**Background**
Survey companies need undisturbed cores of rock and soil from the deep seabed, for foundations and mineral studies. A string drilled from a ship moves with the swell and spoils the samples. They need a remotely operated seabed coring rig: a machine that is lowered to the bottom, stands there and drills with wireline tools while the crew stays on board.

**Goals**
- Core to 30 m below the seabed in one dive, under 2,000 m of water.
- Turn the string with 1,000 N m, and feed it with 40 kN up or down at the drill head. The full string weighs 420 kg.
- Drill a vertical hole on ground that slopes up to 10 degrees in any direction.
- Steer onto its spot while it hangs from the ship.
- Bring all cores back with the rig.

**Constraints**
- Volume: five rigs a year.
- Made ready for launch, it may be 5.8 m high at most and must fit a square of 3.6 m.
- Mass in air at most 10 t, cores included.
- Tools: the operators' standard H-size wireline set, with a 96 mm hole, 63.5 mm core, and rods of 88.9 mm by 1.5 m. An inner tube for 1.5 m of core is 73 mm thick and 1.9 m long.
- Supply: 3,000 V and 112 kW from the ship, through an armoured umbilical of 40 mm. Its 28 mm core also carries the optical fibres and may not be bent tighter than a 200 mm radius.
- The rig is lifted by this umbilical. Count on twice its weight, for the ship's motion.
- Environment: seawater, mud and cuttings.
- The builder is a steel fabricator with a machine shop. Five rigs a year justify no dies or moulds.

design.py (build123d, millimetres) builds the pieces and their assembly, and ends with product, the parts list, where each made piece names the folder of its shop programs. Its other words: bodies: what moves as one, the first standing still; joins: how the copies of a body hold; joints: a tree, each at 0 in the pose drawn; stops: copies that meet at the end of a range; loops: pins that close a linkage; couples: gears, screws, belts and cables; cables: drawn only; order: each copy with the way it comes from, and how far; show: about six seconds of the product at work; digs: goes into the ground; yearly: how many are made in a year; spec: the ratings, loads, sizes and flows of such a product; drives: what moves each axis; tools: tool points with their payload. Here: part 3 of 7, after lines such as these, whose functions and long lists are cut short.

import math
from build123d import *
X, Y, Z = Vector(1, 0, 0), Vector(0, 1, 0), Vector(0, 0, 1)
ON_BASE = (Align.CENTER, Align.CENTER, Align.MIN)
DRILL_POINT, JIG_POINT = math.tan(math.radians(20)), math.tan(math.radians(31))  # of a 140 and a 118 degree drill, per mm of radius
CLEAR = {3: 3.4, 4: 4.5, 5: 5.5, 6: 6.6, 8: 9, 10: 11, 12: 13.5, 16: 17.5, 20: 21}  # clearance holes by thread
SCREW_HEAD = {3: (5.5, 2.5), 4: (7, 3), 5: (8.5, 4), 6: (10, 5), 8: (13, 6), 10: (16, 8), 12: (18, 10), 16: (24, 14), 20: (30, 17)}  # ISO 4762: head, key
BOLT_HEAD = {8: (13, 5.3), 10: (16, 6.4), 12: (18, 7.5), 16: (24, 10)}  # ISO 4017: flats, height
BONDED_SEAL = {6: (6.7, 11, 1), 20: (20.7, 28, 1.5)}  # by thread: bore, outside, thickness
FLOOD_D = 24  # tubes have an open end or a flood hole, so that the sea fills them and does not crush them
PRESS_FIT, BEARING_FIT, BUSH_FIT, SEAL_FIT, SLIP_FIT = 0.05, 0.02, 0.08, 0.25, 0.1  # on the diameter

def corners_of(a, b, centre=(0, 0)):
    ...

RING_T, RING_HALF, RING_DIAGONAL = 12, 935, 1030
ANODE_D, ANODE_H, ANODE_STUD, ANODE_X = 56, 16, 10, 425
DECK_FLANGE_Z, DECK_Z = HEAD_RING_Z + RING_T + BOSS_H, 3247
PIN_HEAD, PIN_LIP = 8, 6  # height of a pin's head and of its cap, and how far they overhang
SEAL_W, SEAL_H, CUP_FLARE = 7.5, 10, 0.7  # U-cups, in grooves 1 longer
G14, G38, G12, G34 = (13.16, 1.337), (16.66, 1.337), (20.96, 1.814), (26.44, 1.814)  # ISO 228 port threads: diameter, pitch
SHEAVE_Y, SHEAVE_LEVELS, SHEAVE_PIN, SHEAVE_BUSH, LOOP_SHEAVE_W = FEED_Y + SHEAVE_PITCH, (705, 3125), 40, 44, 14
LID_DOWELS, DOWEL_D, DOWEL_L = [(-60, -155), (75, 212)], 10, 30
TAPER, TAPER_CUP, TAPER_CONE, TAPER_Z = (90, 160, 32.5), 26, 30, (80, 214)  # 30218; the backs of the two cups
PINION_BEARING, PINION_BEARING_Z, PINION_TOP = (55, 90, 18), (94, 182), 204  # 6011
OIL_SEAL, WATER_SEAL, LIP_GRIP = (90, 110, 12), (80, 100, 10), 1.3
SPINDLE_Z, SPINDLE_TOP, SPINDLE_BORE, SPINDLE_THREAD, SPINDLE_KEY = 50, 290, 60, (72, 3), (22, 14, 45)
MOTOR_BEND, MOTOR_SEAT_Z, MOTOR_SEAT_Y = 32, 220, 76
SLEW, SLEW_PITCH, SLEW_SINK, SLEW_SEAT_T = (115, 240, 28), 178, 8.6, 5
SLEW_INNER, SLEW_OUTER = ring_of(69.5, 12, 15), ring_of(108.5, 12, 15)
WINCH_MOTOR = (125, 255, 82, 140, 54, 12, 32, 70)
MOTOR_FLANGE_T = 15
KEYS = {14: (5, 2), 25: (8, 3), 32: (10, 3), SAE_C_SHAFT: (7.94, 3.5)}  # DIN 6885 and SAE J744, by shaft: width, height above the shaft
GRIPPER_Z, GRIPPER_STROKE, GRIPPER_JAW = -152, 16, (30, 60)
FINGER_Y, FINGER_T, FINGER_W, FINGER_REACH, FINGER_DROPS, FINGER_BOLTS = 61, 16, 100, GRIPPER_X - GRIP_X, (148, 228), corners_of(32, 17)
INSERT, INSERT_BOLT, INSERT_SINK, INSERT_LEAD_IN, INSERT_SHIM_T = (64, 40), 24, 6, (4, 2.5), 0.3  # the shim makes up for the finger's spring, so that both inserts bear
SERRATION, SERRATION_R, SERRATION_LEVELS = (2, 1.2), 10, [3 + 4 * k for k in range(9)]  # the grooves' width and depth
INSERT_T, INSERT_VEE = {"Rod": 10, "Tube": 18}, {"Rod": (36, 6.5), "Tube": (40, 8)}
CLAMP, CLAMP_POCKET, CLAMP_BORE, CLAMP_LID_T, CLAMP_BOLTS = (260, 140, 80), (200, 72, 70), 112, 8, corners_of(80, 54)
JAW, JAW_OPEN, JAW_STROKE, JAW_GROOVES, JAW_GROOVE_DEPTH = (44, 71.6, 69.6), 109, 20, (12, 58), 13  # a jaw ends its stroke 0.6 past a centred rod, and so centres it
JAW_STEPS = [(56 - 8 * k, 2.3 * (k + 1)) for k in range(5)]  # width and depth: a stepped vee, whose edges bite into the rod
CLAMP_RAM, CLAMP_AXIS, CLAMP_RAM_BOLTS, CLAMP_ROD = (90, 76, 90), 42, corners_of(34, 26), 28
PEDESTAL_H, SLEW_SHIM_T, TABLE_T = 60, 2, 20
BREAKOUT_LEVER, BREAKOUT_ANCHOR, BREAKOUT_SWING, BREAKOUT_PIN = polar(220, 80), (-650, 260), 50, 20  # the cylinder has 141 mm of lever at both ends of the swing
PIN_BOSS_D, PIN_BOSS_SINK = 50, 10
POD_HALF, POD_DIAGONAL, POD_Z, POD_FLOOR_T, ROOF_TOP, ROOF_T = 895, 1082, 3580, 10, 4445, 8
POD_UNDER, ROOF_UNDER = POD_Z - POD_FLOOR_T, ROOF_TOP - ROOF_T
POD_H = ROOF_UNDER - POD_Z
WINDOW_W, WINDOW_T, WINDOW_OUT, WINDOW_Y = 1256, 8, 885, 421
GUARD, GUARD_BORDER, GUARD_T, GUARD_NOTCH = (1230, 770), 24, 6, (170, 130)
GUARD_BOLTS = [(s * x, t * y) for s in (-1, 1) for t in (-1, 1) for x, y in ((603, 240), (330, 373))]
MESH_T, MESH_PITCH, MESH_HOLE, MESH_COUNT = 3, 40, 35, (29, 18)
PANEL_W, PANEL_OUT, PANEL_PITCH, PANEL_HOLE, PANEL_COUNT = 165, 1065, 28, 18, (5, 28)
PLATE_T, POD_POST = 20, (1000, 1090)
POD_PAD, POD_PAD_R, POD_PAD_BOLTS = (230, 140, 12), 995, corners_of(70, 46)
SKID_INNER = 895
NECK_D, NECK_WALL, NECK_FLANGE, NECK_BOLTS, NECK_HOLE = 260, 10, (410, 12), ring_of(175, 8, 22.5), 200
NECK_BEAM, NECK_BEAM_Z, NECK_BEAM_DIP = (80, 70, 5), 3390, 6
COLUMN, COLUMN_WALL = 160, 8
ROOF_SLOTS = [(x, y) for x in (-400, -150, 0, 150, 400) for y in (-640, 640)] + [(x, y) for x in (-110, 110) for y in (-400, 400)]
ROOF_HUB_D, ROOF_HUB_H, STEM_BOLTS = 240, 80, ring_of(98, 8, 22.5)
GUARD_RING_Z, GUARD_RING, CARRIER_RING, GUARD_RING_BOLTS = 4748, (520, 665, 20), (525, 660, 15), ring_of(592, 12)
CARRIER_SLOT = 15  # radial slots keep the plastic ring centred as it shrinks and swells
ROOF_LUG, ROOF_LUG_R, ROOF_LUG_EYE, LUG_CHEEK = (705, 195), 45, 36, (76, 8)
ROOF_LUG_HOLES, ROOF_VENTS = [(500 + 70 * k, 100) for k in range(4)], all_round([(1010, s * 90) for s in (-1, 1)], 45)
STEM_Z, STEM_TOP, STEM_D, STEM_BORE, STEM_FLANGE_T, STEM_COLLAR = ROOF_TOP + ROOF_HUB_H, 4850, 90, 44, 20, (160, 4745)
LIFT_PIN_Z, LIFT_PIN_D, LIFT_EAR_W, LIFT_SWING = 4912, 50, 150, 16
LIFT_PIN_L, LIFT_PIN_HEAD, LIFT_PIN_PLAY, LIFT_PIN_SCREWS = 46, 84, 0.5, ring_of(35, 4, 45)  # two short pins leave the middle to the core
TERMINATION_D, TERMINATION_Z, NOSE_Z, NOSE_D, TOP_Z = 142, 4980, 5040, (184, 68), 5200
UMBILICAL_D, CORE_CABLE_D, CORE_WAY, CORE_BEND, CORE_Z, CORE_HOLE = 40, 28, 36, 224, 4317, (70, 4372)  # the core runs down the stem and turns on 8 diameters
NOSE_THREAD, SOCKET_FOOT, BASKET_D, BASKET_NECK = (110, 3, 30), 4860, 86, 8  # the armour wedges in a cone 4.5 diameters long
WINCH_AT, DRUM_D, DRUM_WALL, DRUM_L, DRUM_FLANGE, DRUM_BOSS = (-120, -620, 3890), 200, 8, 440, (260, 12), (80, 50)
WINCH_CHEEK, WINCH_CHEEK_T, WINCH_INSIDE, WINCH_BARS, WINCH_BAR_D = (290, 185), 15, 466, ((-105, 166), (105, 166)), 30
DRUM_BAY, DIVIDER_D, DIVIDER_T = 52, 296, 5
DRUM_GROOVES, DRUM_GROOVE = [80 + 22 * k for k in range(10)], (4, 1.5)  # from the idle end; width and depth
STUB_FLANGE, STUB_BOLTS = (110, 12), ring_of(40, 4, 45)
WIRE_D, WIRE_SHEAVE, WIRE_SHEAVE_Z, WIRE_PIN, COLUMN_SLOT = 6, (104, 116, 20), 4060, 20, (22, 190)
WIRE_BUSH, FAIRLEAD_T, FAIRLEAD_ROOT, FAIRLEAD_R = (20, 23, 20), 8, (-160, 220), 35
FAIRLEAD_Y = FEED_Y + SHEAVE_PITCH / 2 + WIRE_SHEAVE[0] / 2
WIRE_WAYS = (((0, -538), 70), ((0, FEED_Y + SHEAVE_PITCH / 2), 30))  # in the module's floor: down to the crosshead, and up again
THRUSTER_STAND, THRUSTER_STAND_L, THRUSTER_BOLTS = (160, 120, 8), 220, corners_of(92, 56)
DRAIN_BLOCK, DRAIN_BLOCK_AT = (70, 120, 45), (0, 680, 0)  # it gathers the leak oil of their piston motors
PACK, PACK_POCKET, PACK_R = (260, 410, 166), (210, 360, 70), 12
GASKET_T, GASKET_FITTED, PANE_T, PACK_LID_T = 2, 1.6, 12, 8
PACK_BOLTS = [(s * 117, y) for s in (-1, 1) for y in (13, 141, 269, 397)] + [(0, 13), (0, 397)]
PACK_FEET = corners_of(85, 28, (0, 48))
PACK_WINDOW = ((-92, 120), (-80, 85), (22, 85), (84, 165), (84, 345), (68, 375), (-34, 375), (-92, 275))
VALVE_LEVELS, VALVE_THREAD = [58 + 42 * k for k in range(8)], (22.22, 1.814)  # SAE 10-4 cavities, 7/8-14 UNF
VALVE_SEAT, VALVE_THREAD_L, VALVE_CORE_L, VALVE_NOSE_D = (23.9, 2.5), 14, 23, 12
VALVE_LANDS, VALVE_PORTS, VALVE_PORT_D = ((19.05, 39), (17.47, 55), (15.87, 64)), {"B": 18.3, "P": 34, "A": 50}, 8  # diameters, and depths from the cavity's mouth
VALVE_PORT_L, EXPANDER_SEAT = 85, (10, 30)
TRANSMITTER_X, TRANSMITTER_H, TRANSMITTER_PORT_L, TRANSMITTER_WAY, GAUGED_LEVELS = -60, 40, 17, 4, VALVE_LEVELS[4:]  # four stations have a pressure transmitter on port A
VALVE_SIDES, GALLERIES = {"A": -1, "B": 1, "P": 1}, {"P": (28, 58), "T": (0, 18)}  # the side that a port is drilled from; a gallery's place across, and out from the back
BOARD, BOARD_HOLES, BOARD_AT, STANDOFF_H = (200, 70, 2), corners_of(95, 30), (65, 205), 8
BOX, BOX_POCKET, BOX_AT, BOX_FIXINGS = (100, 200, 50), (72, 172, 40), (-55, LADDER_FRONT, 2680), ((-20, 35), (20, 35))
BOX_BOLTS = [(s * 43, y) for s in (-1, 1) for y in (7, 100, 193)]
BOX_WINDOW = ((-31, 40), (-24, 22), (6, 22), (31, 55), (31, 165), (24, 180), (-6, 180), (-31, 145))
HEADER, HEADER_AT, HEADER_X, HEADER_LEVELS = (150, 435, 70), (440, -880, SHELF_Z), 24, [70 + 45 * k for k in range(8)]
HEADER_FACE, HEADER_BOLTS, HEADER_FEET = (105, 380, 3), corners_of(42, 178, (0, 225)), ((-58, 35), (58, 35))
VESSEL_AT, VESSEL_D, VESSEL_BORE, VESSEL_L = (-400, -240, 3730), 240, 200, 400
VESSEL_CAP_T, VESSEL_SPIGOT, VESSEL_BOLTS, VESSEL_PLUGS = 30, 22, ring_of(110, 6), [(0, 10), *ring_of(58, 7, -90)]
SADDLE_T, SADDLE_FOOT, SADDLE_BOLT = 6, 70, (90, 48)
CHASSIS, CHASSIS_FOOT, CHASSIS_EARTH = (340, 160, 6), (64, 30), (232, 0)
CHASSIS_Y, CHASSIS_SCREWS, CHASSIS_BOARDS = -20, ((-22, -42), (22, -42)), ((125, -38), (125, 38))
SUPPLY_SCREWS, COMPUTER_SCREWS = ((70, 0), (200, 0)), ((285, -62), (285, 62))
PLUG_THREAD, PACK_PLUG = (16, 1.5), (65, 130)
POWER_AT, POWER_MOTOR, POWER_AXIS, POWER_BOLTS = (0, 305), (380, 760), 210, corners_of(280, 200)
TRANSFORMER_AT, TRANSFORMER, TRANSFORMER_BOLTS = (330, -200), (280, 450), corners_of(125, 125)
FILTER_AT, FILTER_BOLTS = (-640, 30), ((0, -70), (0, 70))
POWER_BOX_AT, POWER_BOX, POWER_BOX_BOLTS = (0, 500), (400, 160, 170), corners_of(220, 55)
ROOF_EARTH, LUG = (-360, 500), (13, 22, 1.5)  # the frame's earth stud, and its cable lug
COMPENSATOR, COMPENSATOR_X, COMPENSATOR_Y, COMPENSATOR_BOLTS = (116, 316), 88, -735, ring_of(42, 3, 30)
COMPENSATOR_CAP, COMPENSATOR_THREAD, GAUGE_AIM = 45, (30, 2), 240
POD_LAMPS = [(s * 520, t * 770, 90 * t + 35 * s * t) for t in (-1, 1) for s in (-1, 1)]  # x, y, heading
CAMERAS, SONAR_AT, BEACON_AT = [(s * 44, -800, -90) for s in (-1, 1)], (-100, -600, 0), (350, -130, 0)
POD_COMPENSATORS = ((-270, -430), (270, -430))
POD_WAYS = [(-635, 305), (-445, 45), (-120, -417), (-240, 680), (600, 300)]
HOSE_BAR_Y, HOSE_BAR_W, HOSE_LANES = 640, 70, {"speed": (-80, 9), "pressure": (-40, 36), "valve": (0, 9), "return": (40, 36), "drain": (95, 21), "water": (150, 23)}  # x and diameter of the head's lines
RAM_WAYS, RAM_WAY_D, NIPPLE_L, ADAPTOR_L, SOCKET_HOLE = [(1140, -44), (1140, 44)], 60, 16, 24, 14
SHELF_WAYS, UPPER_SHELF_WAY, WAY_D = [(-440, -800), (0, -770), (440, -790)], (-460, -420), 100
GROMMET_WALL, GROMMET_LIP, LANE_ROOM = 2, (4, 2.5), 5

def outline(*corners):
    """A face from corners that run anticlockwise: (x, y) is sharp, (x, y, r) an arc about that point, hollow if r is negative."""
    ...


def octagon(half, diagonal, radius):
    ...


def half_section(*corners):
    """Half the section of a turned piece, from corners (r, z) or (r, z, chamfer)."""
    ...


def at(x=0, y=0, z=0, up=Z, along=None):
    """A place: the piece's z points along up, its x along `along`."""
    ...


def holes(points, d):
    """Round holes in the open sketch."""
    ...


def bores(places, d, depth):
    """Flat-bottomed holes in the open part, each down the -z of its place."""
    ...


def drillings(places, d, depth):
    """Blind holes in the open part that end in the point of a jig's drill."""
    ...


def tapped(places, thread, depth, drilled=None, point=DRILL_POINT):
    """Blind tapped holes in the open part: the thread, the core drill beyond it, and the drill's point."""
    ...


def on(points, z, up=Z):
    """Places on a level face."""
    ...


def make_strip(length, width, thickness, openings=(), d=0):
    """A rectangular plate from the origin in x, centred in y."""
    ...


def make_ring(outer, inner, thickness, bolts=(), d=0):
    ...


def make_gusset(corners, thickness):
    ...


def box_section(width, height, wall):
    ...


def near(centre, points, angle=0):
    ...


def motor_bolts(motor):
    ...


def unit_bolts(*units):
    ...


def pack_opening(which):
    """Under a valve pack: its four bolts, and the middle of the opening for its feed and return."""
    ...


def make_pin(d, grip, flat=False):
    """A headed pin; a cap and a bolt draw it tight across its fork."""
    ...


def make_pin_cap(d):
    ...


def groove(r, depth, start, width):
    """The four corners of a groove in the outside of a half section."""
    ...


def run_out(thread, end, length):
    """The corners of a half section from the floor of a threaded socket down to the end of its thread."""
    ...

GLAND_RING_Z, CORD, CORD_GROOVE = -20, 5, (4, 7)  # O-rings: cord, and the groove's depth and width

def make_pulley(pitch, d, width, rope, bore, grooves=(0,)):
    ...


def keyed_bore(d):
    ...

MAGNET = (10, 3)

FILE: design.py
INSERT_SCREWS = [(s * INSERT_BOLT, -drop) for s in (-1, 1) for drop in FINGER_DROPS]


def make_finger():
    """It hangs straight down beside the tool; z = 0 is its inner face."""
    half, tip, top, low = FINGER_W / 2, INSERT[0] / 2 + 4, GRIPPER_JAW[1] / 2, -FINGER_DROPS[1] - INSERT[1] / 2
    with BuildPart() as finger:
        with BuildSketch():
            add(outline((half - 8, top - 8, 8), (8 - half, top - 8, 8), (-half, -FINGER_DROPS[0]), (8 - tip, low + 8, 8), (tip - 8, low + 8, 8), (half, -FINGER_DROPS[0])))
            holes(FINGER_BOLTS, 10)
            holes(INSERT_SCREWS, CLEAR[6])
        extrude(amount=FINGER_T)
        bores(on(INSERT_SCREWS, FINGER_T), 11, INSERT_SINK)
    return finger.part


def vee(kind, sunk, radius):
    """Corners of an insert's vee from right to left, with its flanks sunk by so much and its root rounded."""
    depth, (mouth, sink) = INSERT_T[kind], INSERT_VEE[kind]
    slope = math.atan2(sink, mouth / 2)
    wide = mouth / 2 + sunk / math.sin(slope)
    return (wide, depth), (0, depth - sink + (radius - sunk) / math.cos(slope), -radius), (-wide, depth)


def make_insert(kind, finished=True):
    """Its back lies on y = 0; the tool stands along z in its vee, whose teeth bite across it."""
    half, depth, (run, drop) = INSERT[0] / 2, INSERT_T[kind], INSERT_LEAD_IN
    with BuildPart() as insert:
        extrude(outline((-half, 0), (half, 0), (half, depth - drop), (half - run, depth), *vee(kind, 0, 8), (run - half, depth), (-half, depth - drop)), INSERT[1], Z)
        bores([at(s * INSERT_BOLT, 0, INSERT[1] / 2, -Y) for s in (-1, 1)], 6, depth)
        right, (_, y, r), left = vee(kind, SERRATION[1], SERRATION_R)
        for z in SERRATION_LEVELS * finished:
            extrude(Pos(0, 0, z) * outline(left, (0, y, -r), right), SERRATION[0], Z, mode=Mode.SUBTRACT)
    return insert.part


def make_insert_shim():
    return make_strip(*INSERT, INSERT_SHIM_T, [(INSERT[0] / 2 + s * INSERT_BOLT, 0) for s in (-1, 1)], CLEAR[6])


def make_rod_insert():
    return make_insert("Rod")


def make_tube_insert():
    return make_insert("Tube")


# Foot clamps

def make_clamp_body():
    ends = [at(s * CLAMP[0] / 2, 0, CLAMP_AXIS, s * X) for s in (-1, 1)]
    with BuildPart() as body:
        with BuildSketch():
            Rectangle(*CLAMP[:2])
            Circle(CLAMP_BORE / 2, mode=Mode.SUBTRACT)
            holes(CLAMP_BOLTS, CLEAR[12])
        extrude(amount=CLAMP[2])
        with BuildSketch(Plane.XY.offset(CLAMP[2])):
            RectangleRounded(*CLAMP_POCKET[:2], 11)
        extrude(amount=-CLAMP_POCKET[2], mode=Mode.SUBTRACT)
        bores(ends, CLAMP_ROD + 2, (CLAMP[0] - CLAMP_POCKET[0]) / 2 + 1)
        tapped([end * Pos(*p) for end in ends for p in CLAMP_RAM_BOLTS], 10, 23)
    return body.part


def make_clamp_lid():
    with BuildPart() as lid:
        with BuildSketch():
            RectangleRounded(*CLAMP[:2], 10)
            Circle(CLAMP_BORE / 2, mode=Mode.SUBTRACT)
            holes(CLAMP_BOLTS, CLEAR[12])
        extrude(amount=CLAMP_LID_T)
    return lid.part


JAW_Z = CLAMP[2] - (CLAMP_POCKET[2] + JAW[2]) / 2


def jaw_face():
    """A jaw's blank seen along the rod: its back lies on y = 0."""
    half = JAW[1] / 2
    return outline((12 - half, 12, 12), (half - 12, 12, 12), (half, JAW[0]), (-half, JAW[0]))


def make_clamp_jaw():
    with BuildPart() as jaw:
        extrude(jaw_face(), JAW[2], Z)
        for width, depth in JAW_STEPS:
            with Locations((0, JAW[0], 0)):
                Box(width, 2 * depth, JAW[2], align=ON_BASE, mode=Mode.SUBTRACT)
        with Locations(*[(0, JAW[0], z) for z in JAW_GROOVES]):
            Box(JAW[1], 2 * JAW_GROOVE_DEPTH, 6, mode=Mode.SUBTRACT)  # lets the mud out
        bores([at(0, 0, CLAMP_AXIS - JAW_Z, -Y)], 20, JAW[0])
    return jaw.part


def make_clamp_pedestal():
    r, bore, relief = SLEW[1] / 2, SLEW_PITCH / 2 + 6, 103  # the relief clears the tips of the lower clamp's bolts
    with BuildPart() as pedestal:
        revolve(half_section((relief, 0), (r, 0), (r, PEDESTAL_H), (bore, PEDESTAL_H), (bore, 3), (relief, 3)), Axis.Z)
        bores(on(SLEW_OUTER, PEDESTAL_H), CLEAR[8], PEDESTAL_H)
    return pedestal.part


def make_table_shim():
    return make_ring(SLEW_PITCH - 14, SLEW[0], SLEW_SHIM_T, SLEW_INNER, CLEAR[8])


def make_clamp_table():
    with BuildPart() as table:
        with BuildSketch():
            add(outline((0, 0, 150), (*BREAKOUT_LEVER, 35)))
            Circle(CLAMP_BORE / 2, mode=Mode.SUBTRACT)
            holes(SLEW_INNER, CLEAR[8])
            holes(CLAMP_BOLTS, 12)
        extrude(amount=TABLE_T)
        bores(on(SLEW_INNER, TABLE_T), 14, 9)
    return table.part


# Power module

POWER_FEET = near(POWER_AT, POWER_BOLTS)
VESSEL_END = VESSEL_L / 2 + VESSEL_CAP_T
SADDLE_BOLTS = corners_of(VESSEL_END + SADDLE_BOLT[1], SADDLE_BOLT[0], VESSEL_AT)


def make_module_floor():
    bolts, feed = pack_opening("module")
    with BuildPart() as floor:
        with BuildSketch():
            add(octagon(POD_HALF, POD_DIAGONAL, 30))
            Circle(40, mode=Mode.SUBTRACT)
            holes(POWER_FEET, CLEAR[16])
            holes(SADDLE_BOLTS + near(FILTER_AT, FILTER_BOLTS) + near(TRANSFORMER_AT, TRANSFORMER_BOLTS), 10)
            holes(bolts, CLEAR[10])
            holes(unit_bolts(SONAR_AT, DRAIN_BLOCK_AT), CLEAR[8])
            holes([SONAR_AT[:2]], SOCKET_HOLE)
            holes(feed + POD_WAYS, WAY_D)
            for centre, d in WIRE_WAYS:
                holes([centre], d)
        extrude(amount=POD_FLOOR_T)
    return floor.part


def make_module_roof():
    with BuildPart() as roof:
        with BuildSketch():
            add(octagon(POD_HALF, POD_DIAGONAL, 30))
            with Locations(*ROOF_SLOTS):
                SlotOverall(135, 60, mode=Mode.SUBTRACT)
            holes(unit_bolts(*POD_LAMPS, *CAMERAS, BEACON_AT), CLEAR[8])
            holes([p for centre in POD_COMPENSATORS for p in near(centre, COMPENSATOR_BOLTS)], CLEAR[8])
            holes(near(POWER_BOX_AT, POWER_BOX_BOLTS), 8)
            holes([ROOF_EARTH], 6)
            holes([(0, 0)], WAY_D)
            holes([BEACON_AT[:2]], SOCKET_HOLE)
            holes(ROOF_VENTS, FLOOD_D)
        extrude(amount=ROOF_T)
    return roof.part


def make_module_post():
    return make_strip(POD_H, POD_POST[1] - POD_POST[0], PLATE_T)


SKID_Z = DECK_Z + POD_PAD[2]


def make_module_skid():
    height = POD_UNDER - SKID_Z
    return make_gusset(((SKID_INNER, 0), (POD_POST[1], 0), (POD_POST[1], height), (SKID_INNER, height), (SKID_INNER + 35, height - 55), (990, 190, -52), (985, 135, -57), (SKID_INNER + 33, 185), (SKID_INNER, 185)), PLATE_T)


def make_skid_pad():
    with BuildPart() as pad:
        with BuildSketch():
            RectangleRounded(*POD_PAD[:2], 15)
            holes(POD_PAD_BOLTS, CLEAR[12])
        extrude(amount=POD_PAD[2])
    return pad.part


NECK_Z = DECK_Z + NECK_FLANGE[1]


def make_neck():
    return make_ring(NECK_D, NECK_D - 2 * NECK_WALL, POD_UNDER - NECK_Z)


def make_neck_flange():
    return make_ring(NECK_FLANGE[0], NECK_HOLE, NECK_FLANGE[1], NECK_BOLTS, CLEAR[12])


NECK_BEAM_L = (SKID_INNER - NECK_D / 2) / math.cos(math.radians(NECK_BEAM_DIP))


def make_neck_beam():
    with BuildPart() as beam:
        extrude(Pos(0, 0, -20) * box_section(*NECK_BEAM), NECK_BEAM_L + 40)
        split(bisect_by=Plane.XY.rotated((0, NECK_BEAM_DIP, 0)))
        split(bisect_by=Plane(Pos(0, 0, NECK_BEAM_L) * Rot(0, NECK_BEAM_DIP, 0)), keep=Keep.BOTTOM)
    return beam.part


def make_neck_gusset():
    return make_gusset(((NECK_D / 2, 0), (NECK_FLANGE[0] / 2, 0), (285, 30), (285, 70), (NECK_D / 2, 120)), PLATE_T)


WIRE_SHEAVE_Y = -WIRE_SHEAVE[0] / 2


def make_column_side():
    return make_strip(POD_H, COLUMN, COLUMN_WALL, [(WIRE_SHEAVE_Z - POD_Z, WIRE_SHEAVE_Y)], WIRE_PIN)


def make_column_face():
    with BuildPart() as face:
        with BuildSketch():
            Rectangle(POD_H, COLUMN - 2 * COLUMN_WALL, align=(Align.MIN, Align.CENTER))
            with Locations((WIRE_SHEAVE_Z - POD_Z, 0)):
                SlotOverall(COLUMN_SLOT[1], COLUMN_SLOT[0], mode=Mode.SUBTRACT)
            holes([(CORE_HOLE[1] - POD_Z, 0)], CORE_HOLE[0])
        extrude(amount=COLUMN_WALL)
    return face.part


def make_window_frame():
    with BuildPart() as frame:
        with BuildSketch():
            with Locations((0, -WINDOW_Y)):
                Rectangle(WINDOW_W, POD_H, align=(Align.CENTER, Align.MIN))
            RectangleRounded(GUARD[0] - 2 * GUARD_BORDER - 4, GUARD[1] - 2 * GUARD_BORDER, 15, mode=Mode.SUBTRACT)
            holes(GUARD_BOLTS, 6)
        extrude(amount=WINDOW_T)
    return frame.part


def guard_face(inset):
    """The guard's outline, with the notch for the cameras, drawn in by inset."""
    with BuildSketch() as face:
        RectangleRounded(GUARD[0] - 2 * inset, GUARD[1] - 2 * inset, 32 - inset)
        with Locations((0, GUARD[1] / 2)):
            RectangleRounded(GUARD_NOTCH[0] + 2 * inset, 2 * (GUARD_NOTCH[1] + inset), 20 + inset, mode=Mode.SUBTRACT)
    return face.sketch


def make_guard_frame():
    with BuildPart() as frame:
        with BuildSketch():
            add(guard_face(0))
            add(guard_face(GUARD_BORDER), mode=Mode.SUBTRACT)
            holes(GUARD_BOLTS, CLEAR[6])
        extrude(amount=GUARD_T)
    return frame.part


def make_guard_mesh():
    clear = GUARD_NOTCH[0] / 2 + MESH_HOLE / 2 + 10, GUARD[1] / 2 - GUARD_NOTCH[1] - MESH_HOLE / 2 - 10
    meshes = [p for p in GridLocations(MESH_PITCH, MESH_PITCH, *MESH_COUNT) if abs(p.position.X) > clear[0] or p.position.Y < clear[1]]
    with BuildPart() as mesh:
        with BuildSketch():
            add(guard_face(0))
            with Locations(*meshes):
                Rectangle(MESH_HOLE, MESH_HOLE, mode=Mode.SUBTRACT)
            holes(GUARD_BOLTS, CLEAR[6])
        extrude(amount=MESH_T)
    return mesh.part


def make_corner_panel():
    with BuildPart() as panel:
        with BuildSketch():
            Rectangle(PANEL_W, POD_H)
            with GridLocations(PANEL_PITCH, PANEL_PITCH, *PANEL_COUNT):
                Rectangle(PANEL_HOLE, PANEL_HOLE, mode=Mode.SUBTRACT)
        extrude(amount=MESH_T)
    return panel.part


def make_roof_gusset():
    hub, top = ROOF_HUB_D / 2, GUARD_RING_Z - ROOF_TOP
    return make_gusset(((hub, 0), (1000, 0), (1000, 10), (817, 80), (755, 235, -120), (CARRIER_RING[1] - 25, top), (CARRIER_RING[0] + 25, top), (420, 210, -130), (hub, ROOF_HUB_H)), PLATE_T)


def make_roof_lug():
    hub = ROOF_HUB_D / 2
    with BuildPart() as lug:
        with BuildSketch():
            add(outline((hub, 0), (ROOF_LUG[0] + ROOF_LUG_R, 0), (*ROOF_LUG, ROOF_LUG_R), (480, 170), (380, ROOF_HUB_H), (hub, ROOF_HUB_H)))
            holes([ROOF_LUG], ROOF_LUG_EYE)
            holes(ROOF_LUG_HOLES, 20)
        extrude(amount=PLATE_T)
    return lug.part


def make_lug_cheek():
    return make_ring(LUG_CHEEK[0], ROOF_LUG_EYE, LUG_CHEEK[1])


def make_roof_hub():
    with BuildPart() as hub:
        with BuildSketch():
            Circle(ROOF_HUB_D / 2)
            Circle(70, mode=Mode.SUBTRACT)
        extrude(amount=ROOF_HUB_H)
        tapped(on(STEM_BOLTS, ROOF_HUB_H), 16, 29)
    return hub.part

def make_ring_carrier():
    with BuildPart() as carrier:
        with BuildSketch():
            Circle(CARRIER_RING[1])
            Circle(CARRIER_RING[0], mode=Mode.SUBTRACT)
            with PolarLocations(GUARD_RING_BOLTS[0][0], len(GUARD_RING_BOLTS)):
                SlotOverall(CARRIER_SLOT, CLEAR[10], mode=Mode.SUBTRACT)
        extrude(amount=CARRIER_RING[2])
    return carrier.part


def make_guard_ring():
    return make_ring(2 * GUARD_RING[1], 2 * GUARD_RING[0], GUARD_RING[2], GUARD_RING_BOLTS, 10)


def make_lift_stem():
    return make_ring(STEM_D, STEM_BORE, STEM_TOP - STEM_Z)


def make_stem_flange():
    return make_ring(ROOF_HUB_D, STEM_D + SLIP_FIT, STEM_FLANGE_T, STEM_BOLTS, CLEAR[16])


def make_stem_collar():
    return make_ring(STEM_COLLAR[0], STEM_D + SLIP_FIT, PLATE_T)


def make_stem_gusset():
    stem, rim = STEM_D / 2, ROOF_HUB_D / 2 - 4
    with BuildPart() as gusset:
        with BuildSketch():
            add(outline((stem, 12), (stem + 12, 0), (rim, 0), (rim, 12), (stem + 12, 95), (stem, 95)))
            add(outline((stem + 21, 21, 6), (stem + 36, 21, 6), (stem + 21, 42, 6)), mode=Mode.SUBTRACT)
        extrude(amount=RING_T)
    return gusset.part


def make_lift_ear():
    half, pin = LIFT_EAR_W / 2, LIFT_PIN_Z - STEM_COLLAR[1]
    with BuildPart() as ear:
        with BuildSketch():
            add(outline((-44, 0), (44, 0), (half - 40, 75, 40), (0, pin + 12, 52), (40 - half, 75, 40)))
            holes([(0, pin)], LIFT_PIN_D)
            holes(near((0, pin), LIFT_PIN_SCREWS), 6)
            holes([(0, 42)], 36)
        extrude(amount=PLATE_T)
    return ear.part


def make_lift_pin():
    r = (LIFT_PIN_D - SLIP_FIT) / 2
    with BuildPart() as pin:
        revolve(half_section((0, -LIFT_PIN_L), (r, -LIFT_PIN_L, 1.5), (r, 0), (LIFT_PIN_HEAD / 2, 0), (LIFT_PIN_HEAD / 2, PIN_HEAD, 1), (0, PIN_HEAD)), Axis.Z)
        bores(on(LIFT_PIN_SCREWS, PIN_HEAD), CLEAR[6], PIN_HEAD)
    return pin.part


def make_termination_socket():
    """It swings on the lift pins until its foot meets the stem."""
    shank, thread, way, end = STEM_D / 2 - 0.2, NOSE_THREAD[0] / 2, CORE_WAY / 2, NOSE_Z - NOSE_THREAD[2] - 2
    with BuildPart() as socket:
        revolve(half_section((way, SOCKET_FOOT, 3), (shank, SOCKET_FOOT, 2), (shank, TERMINATION_Z), (TERMINATION_D / 2, TERMINATION_Z, 6), (TERMINATION_D / 2, NOSE_Z, 2), (thread, NOSE_Z, 1),
                             *run_out(NOSE_THREAD[:2], end, -8)[::-1], (way, end - 8, 2)), Axis.Z)
        bores([at(0, STEM_D / 2, LIFT_PIN_Z, Y)], LIFT_PIN_D + LIFT_PIN_PLAY, STEM_D)
    return socket.part


NOSE_H, NOSE_BORE = TOP_Z - NOSE_Z, UMBILICAL_D + 2


def make_termination_nose():
    """Its bore is the basket, in which the broomed armour and its resin wedge tighter under load."""
    thread, low = NOSE_THREAD[0] / 2, -NOSE_THREAD[2]
    with BuildPart() as nose:
        revolve(half_section((BASKET_D / 2, low), (thread, low, 2), *groove(thread, 2.5, -6, 6)[:3], (NOSE_D[0] / 2, 0), (NOSE_D[0] / 2, 8), (NOSE_D[1] / 2, NOSE_H), (NOSE_BORE / 2, NOSE_H, 3),
                             (NOSE_BORE / 2, NOSE_H - BASKET_NECK)), Axis.Z)
    return nose.part


def make_thruster_stand():
    with BuildPart() as stand:
        extrude(box_section(*THRUSTER_STAND), THRUSTER_STAND_L)
        bores([at(y, THRUSTER_STAND[1] / 2, THRUSTER_STAND_L / 2 + x, Y) for x, y in THRUSTER_BOLTS], 8, 20)
    return stand.part


# Wireline winch

def make_winch_cheek(bore, bolts, thread):
    half, height = WINCH_CHEEK[0] / 2, WINCH_AT[2] - POD_Z
    with BuildPart() as cheek:
        with BuildSketch():
            add(outline((-half, -height), (half, -height), (half - 35, WINCH_CHEEK[1] - 35, 35), (35 - half, WINCH_CHEEK[1] - 35, 35)))
            Circle(bore / 2, mode=Mode.SUBTRACT)
            holes(bolts, thread)
            holes([(0, -205)], 120)
        extrude(amount=WINCH_CHEEK_T)
    return cheek.part


def make_winch_motor_cheek():
    return make_winch_cheek(WINCH_MOTOR[2] + 0.2, motor_bolts(WINCH_MOTOR), WINCH_MOTOR[5])


def make_winch_idle_cheek():
    return make_winch_cheek(SHEAVE_PIN + 0.2, STUB_BOLTS, 10)


def make_winch_bar():
    return make_ring(WINCH_BAR_D, WINCH_BAR_D - 8, WINCH_INSIDE)


def make_winch_drum():
    with BuildPart() as drum:
        add(make_ring(DRUM_D, DRUM_D - 2 * DRUM_WALL, DRUM_L))
        with BuildSketch(Plane.XZ), Locations(*[(DRUM_D / 2, z) for z in DRUM_GROOVES]):
            Rectangle(2 * DRUM_GROOVE[1], DRUM_GROOVE[0])
        revolve(axis=Axis.Z, mode=Mode.SUBTRACT)
    return drum.part


def make_drum_divider():
    return make_ring(DIVIDER_D, DRUM_D + 0.4, DIVIDER_T, [(0, DRUM_D / 2 + 10)], WIRE_D + 2)  # the rope's end is stoppered behind the hole


def make_drum_hub(bore, keyed=False):
    spigot, flange = DRUM_D / 2 - DRUM_WALL - 0.2, DRUM_FLANGE[1]
    with BuildPart() as hub:
        revolve(half_section((bore / 2, 0, 1), (DRUM_FLANGE[0] / 2, 0, 2), (DRUM_FLANGE[0] / 2, flange, 2), (spigot, flange), (spigot, flange + 6, 1), (DRUM_BOSS[0] / 2, flange + 6), (DRUM_BOSS[0] / 2, DRUM_BOSS[1], 1), (bore / 2, DRUM_BOSS[1], 1)), Axis.Z)
        if keyed:
            extrude(keyed_bore(bore), DRUM_BOSS[1], mode=Mode.SUBTRACT)
    return hub.part


def make_drum_drive_hub():
    return make_drum_hub(WINCH_MOTOR[6], keyed=True)


def make_drum_idle_hub():
    return make_drum_hub(SHEAVE_BUSH)


def make_drum_stub():
    r, length = (SHEAVE_PIN - SLIP_FIT) / 2, WINCH_CHEEK_T + 45
    with BuildPart() as stub:
        revolve(half_section((0, -length), (r, -length, 1.5), (r, 0), (STUB_FLANGE[0] / 2, 0), (STUB_FLANGE[0] / 2, STUB_FLANGE[1], 1), (0, STUB_FLANGE[1])), Axis.Z)
        bores(on(STUB_BOLTS, STUB_FLANGE[1]), CLEAR[10], STUB_FLANGE[1])
    return stub.part


def make_wireline_sheave():
    return make_pulley(*WIRE_SHEAVE, WIRE_D, WIRE_BUSH[1])


def make_wireline_pin():
    return make_pin(WIRE_PIN, COLUMN)


FAIRLEAD_W = COLUMN_SLOT[0] + 2 * FAIRLEAD_T


def make_fairlead_cheek():
    """About its pin; the column stands toward +x."""
    reach = -COLUMN / 2 - FAIRLEAD_Y
    with BuildPart() as cheek:
        with BuildSketch():
            add(outline((0, 0, FAIRLEAD_R), (reach, FAIRLEAD_ROOT[0]), (reach, FAIRLEAD_ROOT[1])))
            holes([(0, 0)], WIRE_PIN)
            holes([(reach - 95, 20)], 120)
        extrude(amount=FAIRLEAD_T)
    return cheek.part


def make_fairlead_pin():
    return make_pin(WIRE_PIN, FAIRLEAD_W)


def make_small_pin_cap():
    return make_pin_cap(WIRE_PIN)


# Valve packs, junction box and header

PACK_DECK = PACK[2] - PACK_POCKET[2]  # the floor of the oil-filled room, on which the valves stand
PACK_STANDOFFS = near(BOARD_AT, BOARD_HOLES, 90)


def pack_port(way, level):
    side = VALVE_SIDES[way]
    return at(side * PACK[0] / 2, level, PACK_DECK - VALVE_PORTS[way], side * X)


def gallery_end(way, top):
    x, depth = GALLERIES[way]
    return at(x, PACK[1] * top, depth, Y if top else -Y)


PACK_TOP_PORTS = [at(s * PACK_PLUG[0], PACK[1], PACK_PLUG[1], Y) for s in (1, -1)]  # cable, compensating oil


VALVE_STEPS = [(core_d, depth, land) for (core_d, depth), (land, _) in zip(((round(VALVE_THREAD[0] - VALVE_THREAD[1], 1), VALVE_CORE_L), *VALVE_LANDS), VALVE_LANDS)]
VALVE_NOSE_L, VALVE_LEAD_IN = PACK_DECK - GALLERIES["T"][1], math.tan(math.radians(30))


def valve_cavity():
    """The seat of the neck's O-ring, the thread, and three reamed lands, each narrower than the last and entered by a cone."""
    seat, thread, last = VALVE_SEAT[0] / 2, VALVE_THREAD[0] / 2, VALVE_LANDS[-1]
    steps = [corner for d, depth, land in VALVE_STEPS for corner in ((d / 2, -depth), (land / 2, -depth - (d - land) / 2 / VALVE_LEAD_IN))]
    return Solid.revolve(half_section((0, 0), (seat, 0), (seat, -VALVE_SEAT[1]), (thread, -VALVE_SEAT[1]), (thread, -VALVE_THREAD_L), (steps[0][0], -VALVE_THREAD_L), *steps,
                                      (last[0] / 2, -last[1]), (VALVE_NOSE_D / 2, -last[1]), (VALVE_NOSE_D / 2, -VALVE_NOSE_L), (0, -VALVE_NOSE_L)), 360, Axis.Z)


TRANSMITTERS = on([(TRANSMITTER_X, y) for y in GAUGED_LEVELS], PACK_DECK)


def make_valve_block(finished=True):
    with BuildPart() as block:
        Box(*PACK, align=(Align.CENTER, Align.MIN, Align.MIN))
        with BuildSketch(Plane.XY.offset(PACK[2])), Locations((0, PACK[1] / 2)):
            RectangleRounded(*PACK_POCKET[:2], PACK_R)
        extrude(amount=-PACK_POCKET[2], mode=Mode.SUBTRACT)
        tapped([pack_port(way, y) for way in "AB" for y in VALVE_LEVELS], G14, 14, VALVE_PORT_L, JIG_POINT)
        tapped(TRANSMITTERS, G14, 14, TRANSMITTER_PORT_L)
        if finished:
            with Locations(*on([(0, y) for y in VALVE_LEVELS], PACK_DECK)):
                add(valve_cavity(), mode=Mode.SUBTRACT)
            bores([pack_port(way, y) for way in VALVE_PORTS for y in VALVE_LEVELS], VALVE_PORT_D, PACK[0] / 2)
            drillings([pack_port("P", y) for y in VALVE_LEVELS], *EXPANDER_SEAT)
            bores(TRANSMITTERS, TRANSMITTER_WAY, VALVE_PORTS["A"])
        tapped([gallery_end(way, top) for way in "PT" for top in (0, 1)], G12, 17, PACK[1] / 2 + 5)
        for place, thread in zip(PACK_TOP_PORTS, (PLUG_THREAD, G14)):
            bores([place], thread[0], (PACK[1] - PACK_POCKET[1]) / 2)
        tapped(on(PACK_BOLTS, PACK[2]), 6, 16)
        tapped(on(PACK_STANDOFFS, PACK_DECK), 3, 8)
        tapped([at(x, 0, z, -Y) for x, z in PACK_FEET], 10, 25)
    return block.part


def make_cover(size, bolts, thread, thickness, opening=None):
    with BuildPart() as cover:
        with BuildSketch():
            RectangleRounded(*size[:2], 4, align=(Align.CENTER, Align.MIN))
            holes(bolts, CLEAR[thread])
            if opening:
                add(opening, mode=Mode.SUBTRACT)
        extrude(amount=thickness)
    return cover.part


def pocket_face(size, pocket, radius):
    return outline(*[(x * (pocket[0] / 2 - radius), size[1] / 2 + y * (pocket[1] / 2 - radius), radius) for x, y in ((1, -1), (1, 1), (-1, 1), (-1, -1))])


def make_pack_gasket():
    return make_cover(PACK, PACK_BOLTS, 6, GASKET_T, pocket_face(PACK, PACK_POCKET, PACK_R))


def make_pack_pane():
    return make_cover(PACK, PACK_BOLTS, 6, PANE_T)


def make_pack_lid():
    with BuildSketch() as windows:
        add(outline(*PACK_WINDOW))
        with Locations((-8, 32)):
            SlotOverall(76, 16)
    return make_cover(PACK, PACK_BOLTS, 6, PACK_LID_T, windows.sketch)


BOX_R, BOX_STRIP_SCREWS = 7, ((0, 70), (0, 160))
BOX_PLUGS = [at(s * 18, BOX[1] * top, 30, Y if top else -Y) for top in (0, 1) for s in (-1, 1)]
BOX_OIL_PORTS = [at(s * BOX[0] / 2, 55, 30, s * X) for s in (1, -1)]  # compensating oil, in and on


def make_junction_box():
    with BuildPart() as box:
        Box(*BOX, align=(Align.CENTER, Align.MIN, Align.MIN))
        extrude(Pos(0, 0, BOX[2]) * pocket_face(BOX, BOX_POCKET, BOX_R), BOX_POCKET[2], -Z, mode=Mode.SUBTRACT)
        bores(on(BOX_FIXINGS, BOX[2]), CLEAR[6], BOX[2])
        bores(BOX_PLUGS, PLUG_THREAD[0], (BOX[1] - BOX_POCKET[1]) / 2)
        bores(BOX_OIL_PORTS, G14[0], (BOX[0] - BOX_POCKET[0]) / 2)
        tapped(on(BOX_BOLTS, BOX[2]), 5, 11)
        tapped(on(BOX_STRIP_SCREWS, BOX[2] - BOX_POCKET[2]), 4, 6.5)
    return box.part


def make_box_gasket():
    return make_cover(BOX, BOX_BOLTS, 5, GASKET_T, pocket_face(BOX, BOX_POCKET, BOX_R))


def make_box_pane():
    return make_cover(BOX, BOX_BOLTS, 5, PANE_T)


def make_box_lid():
    return make_cover(BOX, BOX_BOLTS, 5, PACK_LID_T, outline(*BOX_WINDOW))


HEADER_TESTS = [(s * HEADER_X, y) for s in (-1, 1) for y in HEADER_LEVELS]
HEADER_OUTLETS = [at(s * HEADER_X, y, 0, -Z) for y in (92, 182, 272, 362) for s in (-1, 1)]
HEADER_ENDS = [at(s * HEADER_X, HEADER[1] * top, HEADER[2] / 2, Y if top else -Y) for top in (0, 1) for s in (-1, 1)]


def make_header():
    """Pressure on the left, return on the right."""
    with BuildPart() as header:
        Box(*HEADER, align=(Align.CENTER, Align.MIN, Align.MIN))
        tapped(HEADER_ENDS, G34, 19, HEADER[1] / 2 + 5)
        tapped(HEADER_OUTLETS, G12, 17, HEADER[2] / 2 - 5)
        tapped(on(HEADER_TESTS, HEADER[2]), G14, 14, HEADER[2] / 2 - 5)
        tapped(on(HEADER_BOLTS, HEADER[2]), 5, 11)
        tapped([at(x, 0, z, -Y) for x, z in HEADER_FEET], 10, 25)
    return header.part


def make_header_face():
    with BuildPart() as face:
        with BuildSketch():
            with Locations((0, 225)):
                RectangleRounded(*HEADER_FACE[:2], 10)
            holes(HEADER_TESTS, 20)
            holes(HEADER_BOLTS, CLEAR[5])
        extrude(amount=HEADER_FACE[2])
    return face.part


def make_compensator_cap():
    r, thread = COMPENSATOR[0] / 2, COMPENSATOR_THREAD[0] / 2
    with BuildPart() as cap:
        revolve(half_section((thread, -COMPENSATOR_CAP), (r, -COMPENSATOR_CAP), (r, 0, 3), (thread, 0)), Axis.Z)
        tapped(on(COMPENSATOR_BOLTS, 0), 8, 16)
    return cap.part


# Pressure vessel

def make_vessel_tube():
    bore, half = VESSEL_BORE / 2, VESSEL_L / 2
    with BuildPart() as tube:
        revolve(half_section((bore, -half, 2), (VESSEL_D / 2, -half, 1), (VESSEL_D / 2, half, 1), (bore, half, 2)), Axis.Z)
        tapped(on(VESSEL_BOLTS, half) + on(VESSEL_BOLTS, -half, -Z), 8, 17)
    return tube.part


VESSEL_RING_Z = -11


def make_vessel_cap():
    spigot = (VESSEL_BORE - SLIP_FIT) / 2
    with BuildPart() as cap:
        revolve(half_section((0, -VESSEL_SPIGOT), (spigot, -VESSEL_SPIGOT, 2), *groove(spigot, CORD_GROOVE[0] - 0.05, VESSEL_RING_Z - CORD_GROOVE[1] / 2, CORD_GROOVE[1]), (spigot, 0), (VESSEL_D / 2, 0), (VESSEL_D / 2, VESSEL_CAP_T, 2), (0, VESSEL_CAP_T)), Axis.Z)
        bores(on(VESSEL_BOLTS, VESSEL_CAP_T), CLEAR[8], VESSEL_CAP_T)
        bores(on(VESSEL_PLUGS, VESSEL_CAP_T), PLUG_THREAD[0], VESSEL_CAP_T + VESSEL_SPIGOT)
        tapped(on(CHASSIS_SCREWS, -VESSEL_SPIGOT, -Z), 6, 12)
    return cap.part


def bent_edge(radius, thickness, leg):
    """The section of a square bend and its leg: the sheet lies on z = 0 toward +y, and the leg rises from the origin."""
    outer = radius + thickness
    with BuildSketch(Plane.YZ) as edge:
        with Locations((outer, outer)):
            Circle(outer)
            Circle(radius, mode=Mode.SUBTRACT)
        Rectangle(outer, outer, align=(Align.MIN, Align.MIN), mode=Mode.INTERSECT)
        with Locations((0, outer)):
            Rectangle(thickness, leg - outer, align=(Align.MIN, Align.MIN))
    return edge.sketch


SADDLE_AXIS, SADDLE_BEND, CHASSIS_BEND = VESSEL_AT[2] - POD_Z, 9, 9


def saddle_face():
    r, start = VESSEL_D / 2 + 2, SADDLE_BEND + SADDLE_T
    with BuildSketch() as face:
        add(outline((-r, start), (r, start), (0, SADDLE_AXIS, r)))
        holes([(0, SADDLE_AXIS)], 170)
        holes(near((0, SADDLE_AXIS), VESSEL_BOLTS), CLEAR[8])
    return face.sketch


def make_vessel_saddle():
    with BuildPart() as saddle:
        extrude(saddle_face(), SADDLE_T)
        extrude(bent_edge(SADDLE_BEND, SADDLE_T, SADDLE_FOOT), VESSEL_D / 2 + 2, both=True)
        bores([at(s * SADDLE_BOLT[0], 0, SADDLE_BOLT[1], -Y) for s in (-1, 1)], CLEAR[10], SADDLE_T)
    return saddle.part


CHASSIS_STANDOFFS = [p for centre in CHASSIS_BOARDS for p in near(centre, BOARD_HOLES)]


def chassis_face():
    start = CHASSIS_BEND + CHASSIS[2]
    with BuildSketch() as face:
        with Locations((0, start)):
            Rectangle(CHASSIS_FOOT[0], CHASSIS[0] - start, align=(Align.CENTER, Align.MIN))
        with Locations((0, start + 8)):
            Rectangle(CHASSIS[1], CHASSIS[0] - start - 8, align=(Align.CENTER, Align.MIN))
        holes([CHASSIS_EARTH[::-1]], 6)
        holes([(y, x) for x, y in CHASSIS_STANDOFFS], 3)
        holes([(y, x) for x, y in SUPPLY_SCREWS], CLEAR[4])
        holes([(y, x) for x, y in COMPUTER_SCREWS], 4)
    return face.sketch


def make_vessel_chassis():
    with BuildPart() as chassis:
        extrude(chassis_face(), CHASSIS[2])
        extrude(bent_edge(CHASSIS_BEND, CHASSIS[2], CHASSIS_FOOT[1]), CHASSIS_FOOT[0] / 2, both=True)
        bores([at(x, 0, CHASSIS_Y - y, -Y) for x, y in CHASSIS_SCREWS], CLEAR[6], CHASSIS[2])
    return chassis.part


def make_node_board():
    with BuildPart() as board:
        with BuildSketch():
            Rectangle(*BOARD[:2])
            holes(BOARD_HOLES, 3.2)
        extrude(amount=BOARD[2])
    return board.part


# Bought parts

LUG_MOUTH = at(LUG[1], 0, 3.6, X)


def make_screw(d, length):
    """ISO 4762."""
    head, key = SCREW_HEAD[d]
    with BuildPart() as screw:
        revolve(half_section((0, -length), (d / 2, -length, 0.06 * d), (d / 2, 0), (head / 2, 0), (head / 2, d, 0.1 * d), (0, d)), Axis.Z)
        with BuildSketch(Plane.XY.offset(d)):
            RegularPolygon(key / 2, 6, major_radius=False)
        extrude(amount=-0.55 * d, mode=Mode.SUBTRACT)
    return screw.part


def make_hex_part(thread, length, flats, height, nose=None):
    """A male thread under a hexagon, and on that a round nose (diameter, height)."""
    with BuildPart() as part:
        with BuildSketch():
            RegularPolygon(flats / 2, 6, major_radius=False)
        extrude(amount=height)
        revolve(half_section((0, -length), (thread / 2, -length, 0.04 * thread), (thread / 2, 0), (0, 0)), Axis.Z)
        if nose:
            Cylinder(nose[0] / 2, nose[1], align=ON_BASE)
    return part.part


def make_bolt(d, length):
    """ISO 4017."""
    return make_hex_part(d, length, *BOLT_HEAD[d])


def make_nut(thread, flats, height):
    with BuildPart() as nut:
        with BuildSketch():
            RegularPolygon(flats / 2, 6, major_radius=False)
            Circle(thread / 2, mode=Mode.SUBTRACT)
        extrude(amount=height)
    return nut.part


def make_bonded_seal(thread):
    bore, outer, thickness = BONDED_SEAL[thread]
    return make_ring(outer, bore, thickness)


def make_grommet(hole, plate):
    bore, waist, lip, flange = hole / 2 - GROMMET_WALL, hole / 2, hole / 2 + GROMMET_LIP[0], GROMMET_LIP[1]
    with BuildPart() as grommet:
        revolve(half_section((bore, -flange), (lip, -flange), (lip, 0), (waist, 0), (waist, plate), (lip, plate), (lip, plate + flange), (bore, plate + flange)), Axis.Z)
    return grommet.part


def make_earth_lug():
    """Its eye lies on z = 0, and its barrel points along +x."""
    with BuildPart() as lug:
        with BuildSketch():
            add(outline((0, 0, LUG[0] / 2), (LUG[1] - 5, -3), (LUG[1] - 5, 3)))
            Circle(CLEAR[6] / 2, mode=Mode.SUBTRACT)
        extrude(amount=LUG[2])
        with Locations(LUG_MOUTH):
            Cylinder(3.5, 12, align=(Align.CENTER, Align.CENTER, Align.MAX))
    return lug.part


def make_round(*corners):
    with BuildPart() as part:
        revolve(half_section(*corners), Axis.Z)
    return part.part


def nipples(places, *sizes):
    """Hose nipples and cable sockets on the open part; the last size serves for the rest."""
    for k, place in enumerate(places):
        with Locations(place * Pos(0, 0, -3)):
            Cylinder(sizes[min(k, len(sizes) - 1)] / 2, NIPPLE_L + 3, align=ON_BASE)


def make_set_screw():
    return make_round((0, -10), (4, -10, 0.6), (4, 0), (2, 0), (2, -4), (0, -4))


def make_dowel():
    return make_round((0, 0), (DOWEL_D / 2, 0, 1), (DOWEL_D / 2, DOWEL_L, 1), (0, DOWEL_L))


def make_magnet():
    return make_round((0, 0), (MAGNET[0] / 2, 0), (MAGNET[0] / 2, MAGNET[1]), (0, MAGNET[1]))


def make_shoulder_screw():
    r, shoulder = BREAKOUT_PIN / 2 - 0.03, -20 - PIN_BOSS_SINK
    return make_round((0, shoulder - 22), (8, shoulder - 22, 1), (8, shoulder), (r, shoulder), (r, 0), (15, 0), (15, 14, 1), (5, 14), (5, 6), (0, 6))


def make_standoff():
    with BuildPart() as standoff:
        add(make_hex_part(3, 6, 5.5, STANDOFF_H))
        bores([at(0, 0, STANDOFF_H)], 3, 6)
    return standoff.part


def make_spindle_key():
    with BuildPart() as key:
        with BuildSketch():
            SlotOverall(SPINDLE_KEY[2], SPINDLE_KEY[0])
        extrude(amount=SPINDLE_KEY[1])
    return key.part


def make_bush(bore, outer, length):
    r = (outer + BUSH_FIT) / 2
    return make_round((bore / 2, 0), (r, 0, 0.5), (r, length, 0.5), (bore / 2, length))


def make_flanged_bush(bore, outer, length, flange, thickness):
    """The underside of its flange lies on z = 0."""
    r = (outer + BUSH_FIT) / 2
    return make_round((bore / 2, thickness - length), (r, thickness - length, 0.3), (r, 0), (flange / 2, 0), (flange / 2, thickness), (bore / 2, thickness))


def make_armour_cone():
    core, top = CORE_CABLE_D / 2 + 0.2, NOSE_H - BASKET_NECK
    return make_round((core, -NOSE_THREAD[2]), (BASKET_D / 2 - 0.03, -NOSE_THREAD[2]), (NOSE_BORE / 2 - 0.03, top), (core, top))


def make_expander_plug():
    r = (EXPANDER_SEAT[0] + PRESS_FIT) / 2
    return make_round((0, -10), (r, -10, 0.5), (r, 0), (2, 0), (2, -3), (0, -3))


def make_o_ring(bore):
    with BuildPart() as ring:
        Torus((bore + CORD) / 2, CORD / 2)
    return ring.part


def make_u_cup(bore):
    """Its heel lies on z = 0; its lips open toward +z and are drawn free, flared wider than their groove."""
    r, w, h = bore / 2, SEAL_W, SEAL_H
    return make_round((r, 0), (r + w, 0), (r + w, 0.4 * h), (r + w + CUP_FLARE, 0.8 * h), (r + w + CUP_FLARE, h), (r + 0.7 * w, h), (r + w / 2, 0.55 * h),
                      (r + 0.3 * w, h), (r - CUP_FLARE, h), (r - CUP_FLARE, 0.8 * h), (r, 0.4 * h))


def make_lip_seal(shaft, outer, width):
    """Its closed side lies on z = 0; its lip is drawn free, narrower than the shaft."""
    r, rim = shaft / 2, (outer + SEAL_FIT) / 2
    return make_round((r + 2, 0), (rim, 0, 0.5), (rim, width), (rim - 1.5, width), (rim - 1.5, 2.5), (r + 3, 2.5), (r + 3, 0.9 * width), (r, 0.9 * width), (r - LIP_GRIP, 0.8 * width), (r - LIP_GRIP, 0.65 * width))


def make_taper_cup():
    return make_round((66.5, 0), (TAPER[1] / 2, 0, 2), (TAPER[1] / 2, TAPER_CUP), (74, TAPER_CUP))


def make_taper_cone():
    front = TAPER[2] - TAPER_CONE
    return make_round((TAPER[0] / 2, front), (54, front), (54, 6), (68.15, 6), (73.92, TAPER_CUP), (61, TAPER_CUP + 2), (61, TAPER[2]), (TAPER[0] / 2, TAPER[2], 1))


def make_ball_outer():
    _, outer, width = PINION_BEARING
    return make_round((39, 0), (outer / 2, 0, 1), (outer / 2, width, 1), (39, width), (39, 13), (41.5, 9), (39, 5))


def make_ball_inner():
    bore, _, width = PINION_BEARING
    return make_round((bore / 2, 0, 0.5), (33, 0), (33, 5), (38.9, 5), (41.4, 9), (38.9, 13), (33, 13), (33, width), (bore / 2, width, 0.5))


def make_slew_outer():
    r, middle = SLEW_PITCH / 2 + 0.25, SLEW[2] / 2
    with BuildPart() as ring:
        revolve(half_section((r, 0), (SLEW[1] / 2, 0, 1.4), (SLEW[1] / 2, SLEW[2], 1.4), (r, SLEW[2]), (r, middle + 8), (r + 8, middle), (r, middle - 8)), Axis.Z)
        bores(on(SLEW_OUTER, SLEW[2]), CLEAR[8], SLEW[2])
        bores(on(SLEW_OUTER, SLEW[2]), 14, SLEW_SINK)
    return ring.part


def make_slew_inner():
    r, middle = SLEW_PITCH / 2 - 0.25, SLEW[2] / 2
    with BuildPart() as ring:
        revolve(half_section((SLEW[0] / 2, 0, 1.4), (r, 0), (r, middle - 8), (r + 0.35, middle - 8), (r + 8.35, middle), (r + 0.35, middle + 8), (r, middle + 8), (r, SLEW[2]), (SLEW[0] / 2, SLEW[2], 1.4)), Axis.Z)
        bores(on(SLEW_INNER, SLEW[2]), 8, SLEW[2])
    return ring.part


def make_anode():
    return make_round((0, -ANODE_STUD), (ANODE_STUD / 2, -ANODE_STUD), (ANODE_STUD / 2, 0), (ANODE_D / 2, 0), (ANODE_D / 2 - 5, ANODE_H), (10, ANODE_H), (10, ANODE_H - 6), (0, ANODE_H - 6))


def make_adaptor(thread):
    """A straight hose adaptor with a 60 degree cone seat."""
    d = thread[0]
    with BuildPart() as adaptor:
        add(make_hex_part(d, 11, round(d + 5), 9, (round(d + 1), ADAPTOR_L)))
        bores([at(0, 0, ADAPTOR_L)], round(d / 2), ADAPTOR_L + 11)
    return adaptor.part


def make_wireline_gland():
    """A close bush without packing, so that the rope runs freely; about a tenth of the flushing water escapes by it."""
    with BuildPart() as gland:
        add(make_hex_part(G14[0], 11, 19, 8, (17, 16)))
        bores([at(z=16)], WIRE_D + 0.2, 27)
    return gland.part


def make_plug(thread):
    return make_round((0, -11), (thread[0] / 2, -11), (thread[0] / 2, 0), (thread[0] / 2 + 2.5, 0), (thread[0] / 2 + 2.5, 5, 1), (3, 5), (3, 0), (0, 0))


ELBOW_H, ELBOW_L = 14, 28


def make_elbow():
    """A G3/8 banjo elbow; its outlet points along +x."""
    with BuildPart() as elbow:
        add(make_hex_part(G38[0], 11, 22, 24))
        with Locations(at(0, 0, ELBOW_H, X)):
            Cylinder(8, ELBOW_L, align=ON_BASE)
    return elbow.part


def motor_ports(motor):
    """Two for oil, then one for the encoder."""
    r, length = motor[0] / 2, motor[1]
    return [at(r, 0, length - 18, X), at(r, 0, length - 44, X), at(-r, 0, length - 18, -X)]


def make_orbital_motor(motor):
    """Its mounting face lies on z = 0 and its shaft points down."""
    d, length, pilot, flange, _, bolt, shaft, _ = motor
    with BuildPart() as case:
        with BuildSketch():
            RectangleRounded(flange, flange, bolt)
            holes(motor_bolts(motor), CLEAR[bolt])
        extrude(amount=MOTOR_FLANGE_T)
        revolve(half_section((0, -3), (pilot / 2, -3), (pilot / 2, 0), (0.42 * d, 0), (0.42 * d, 0.4 * length), (d / 2, 0.45 * length), (d / 2, length, 4), (0, length)), Axis.Z)
        nipples(motor_ports(motor), 16)
        bores([at(0, 0, -3, -Z)], shaft + 0.2, 44)
    return case.part


def make_motor_shaft(d, length, tight=BEARING_FIT):
    """A motor's output shaft with its key, toward +x."""
    r = (d + tight) / 2
    with BuildPart() as shaft:
        revolve(half_section((0, -length), (r, -length, 1), (r, 40), (0, 40)), Axis.Z)
        with Locations((0, 0, 2 - length)):
            Box(d / 2 + KEYS[d][1], KEYS[d][0], 0.55 * length, align=(Align.MIN, Align.CENTER, Align.MIN))
    return shaft.part


MOTOR_ELBOW = Pos(0, 0, 78) * Rot(-MOTOR_BEND, 0, 0)
DRILL_PORTS = [MOTOR_ELBOW * at(HOSE_LANES[line][0], 62, 115, Y) for line in ("pressure", "return", "valve")]
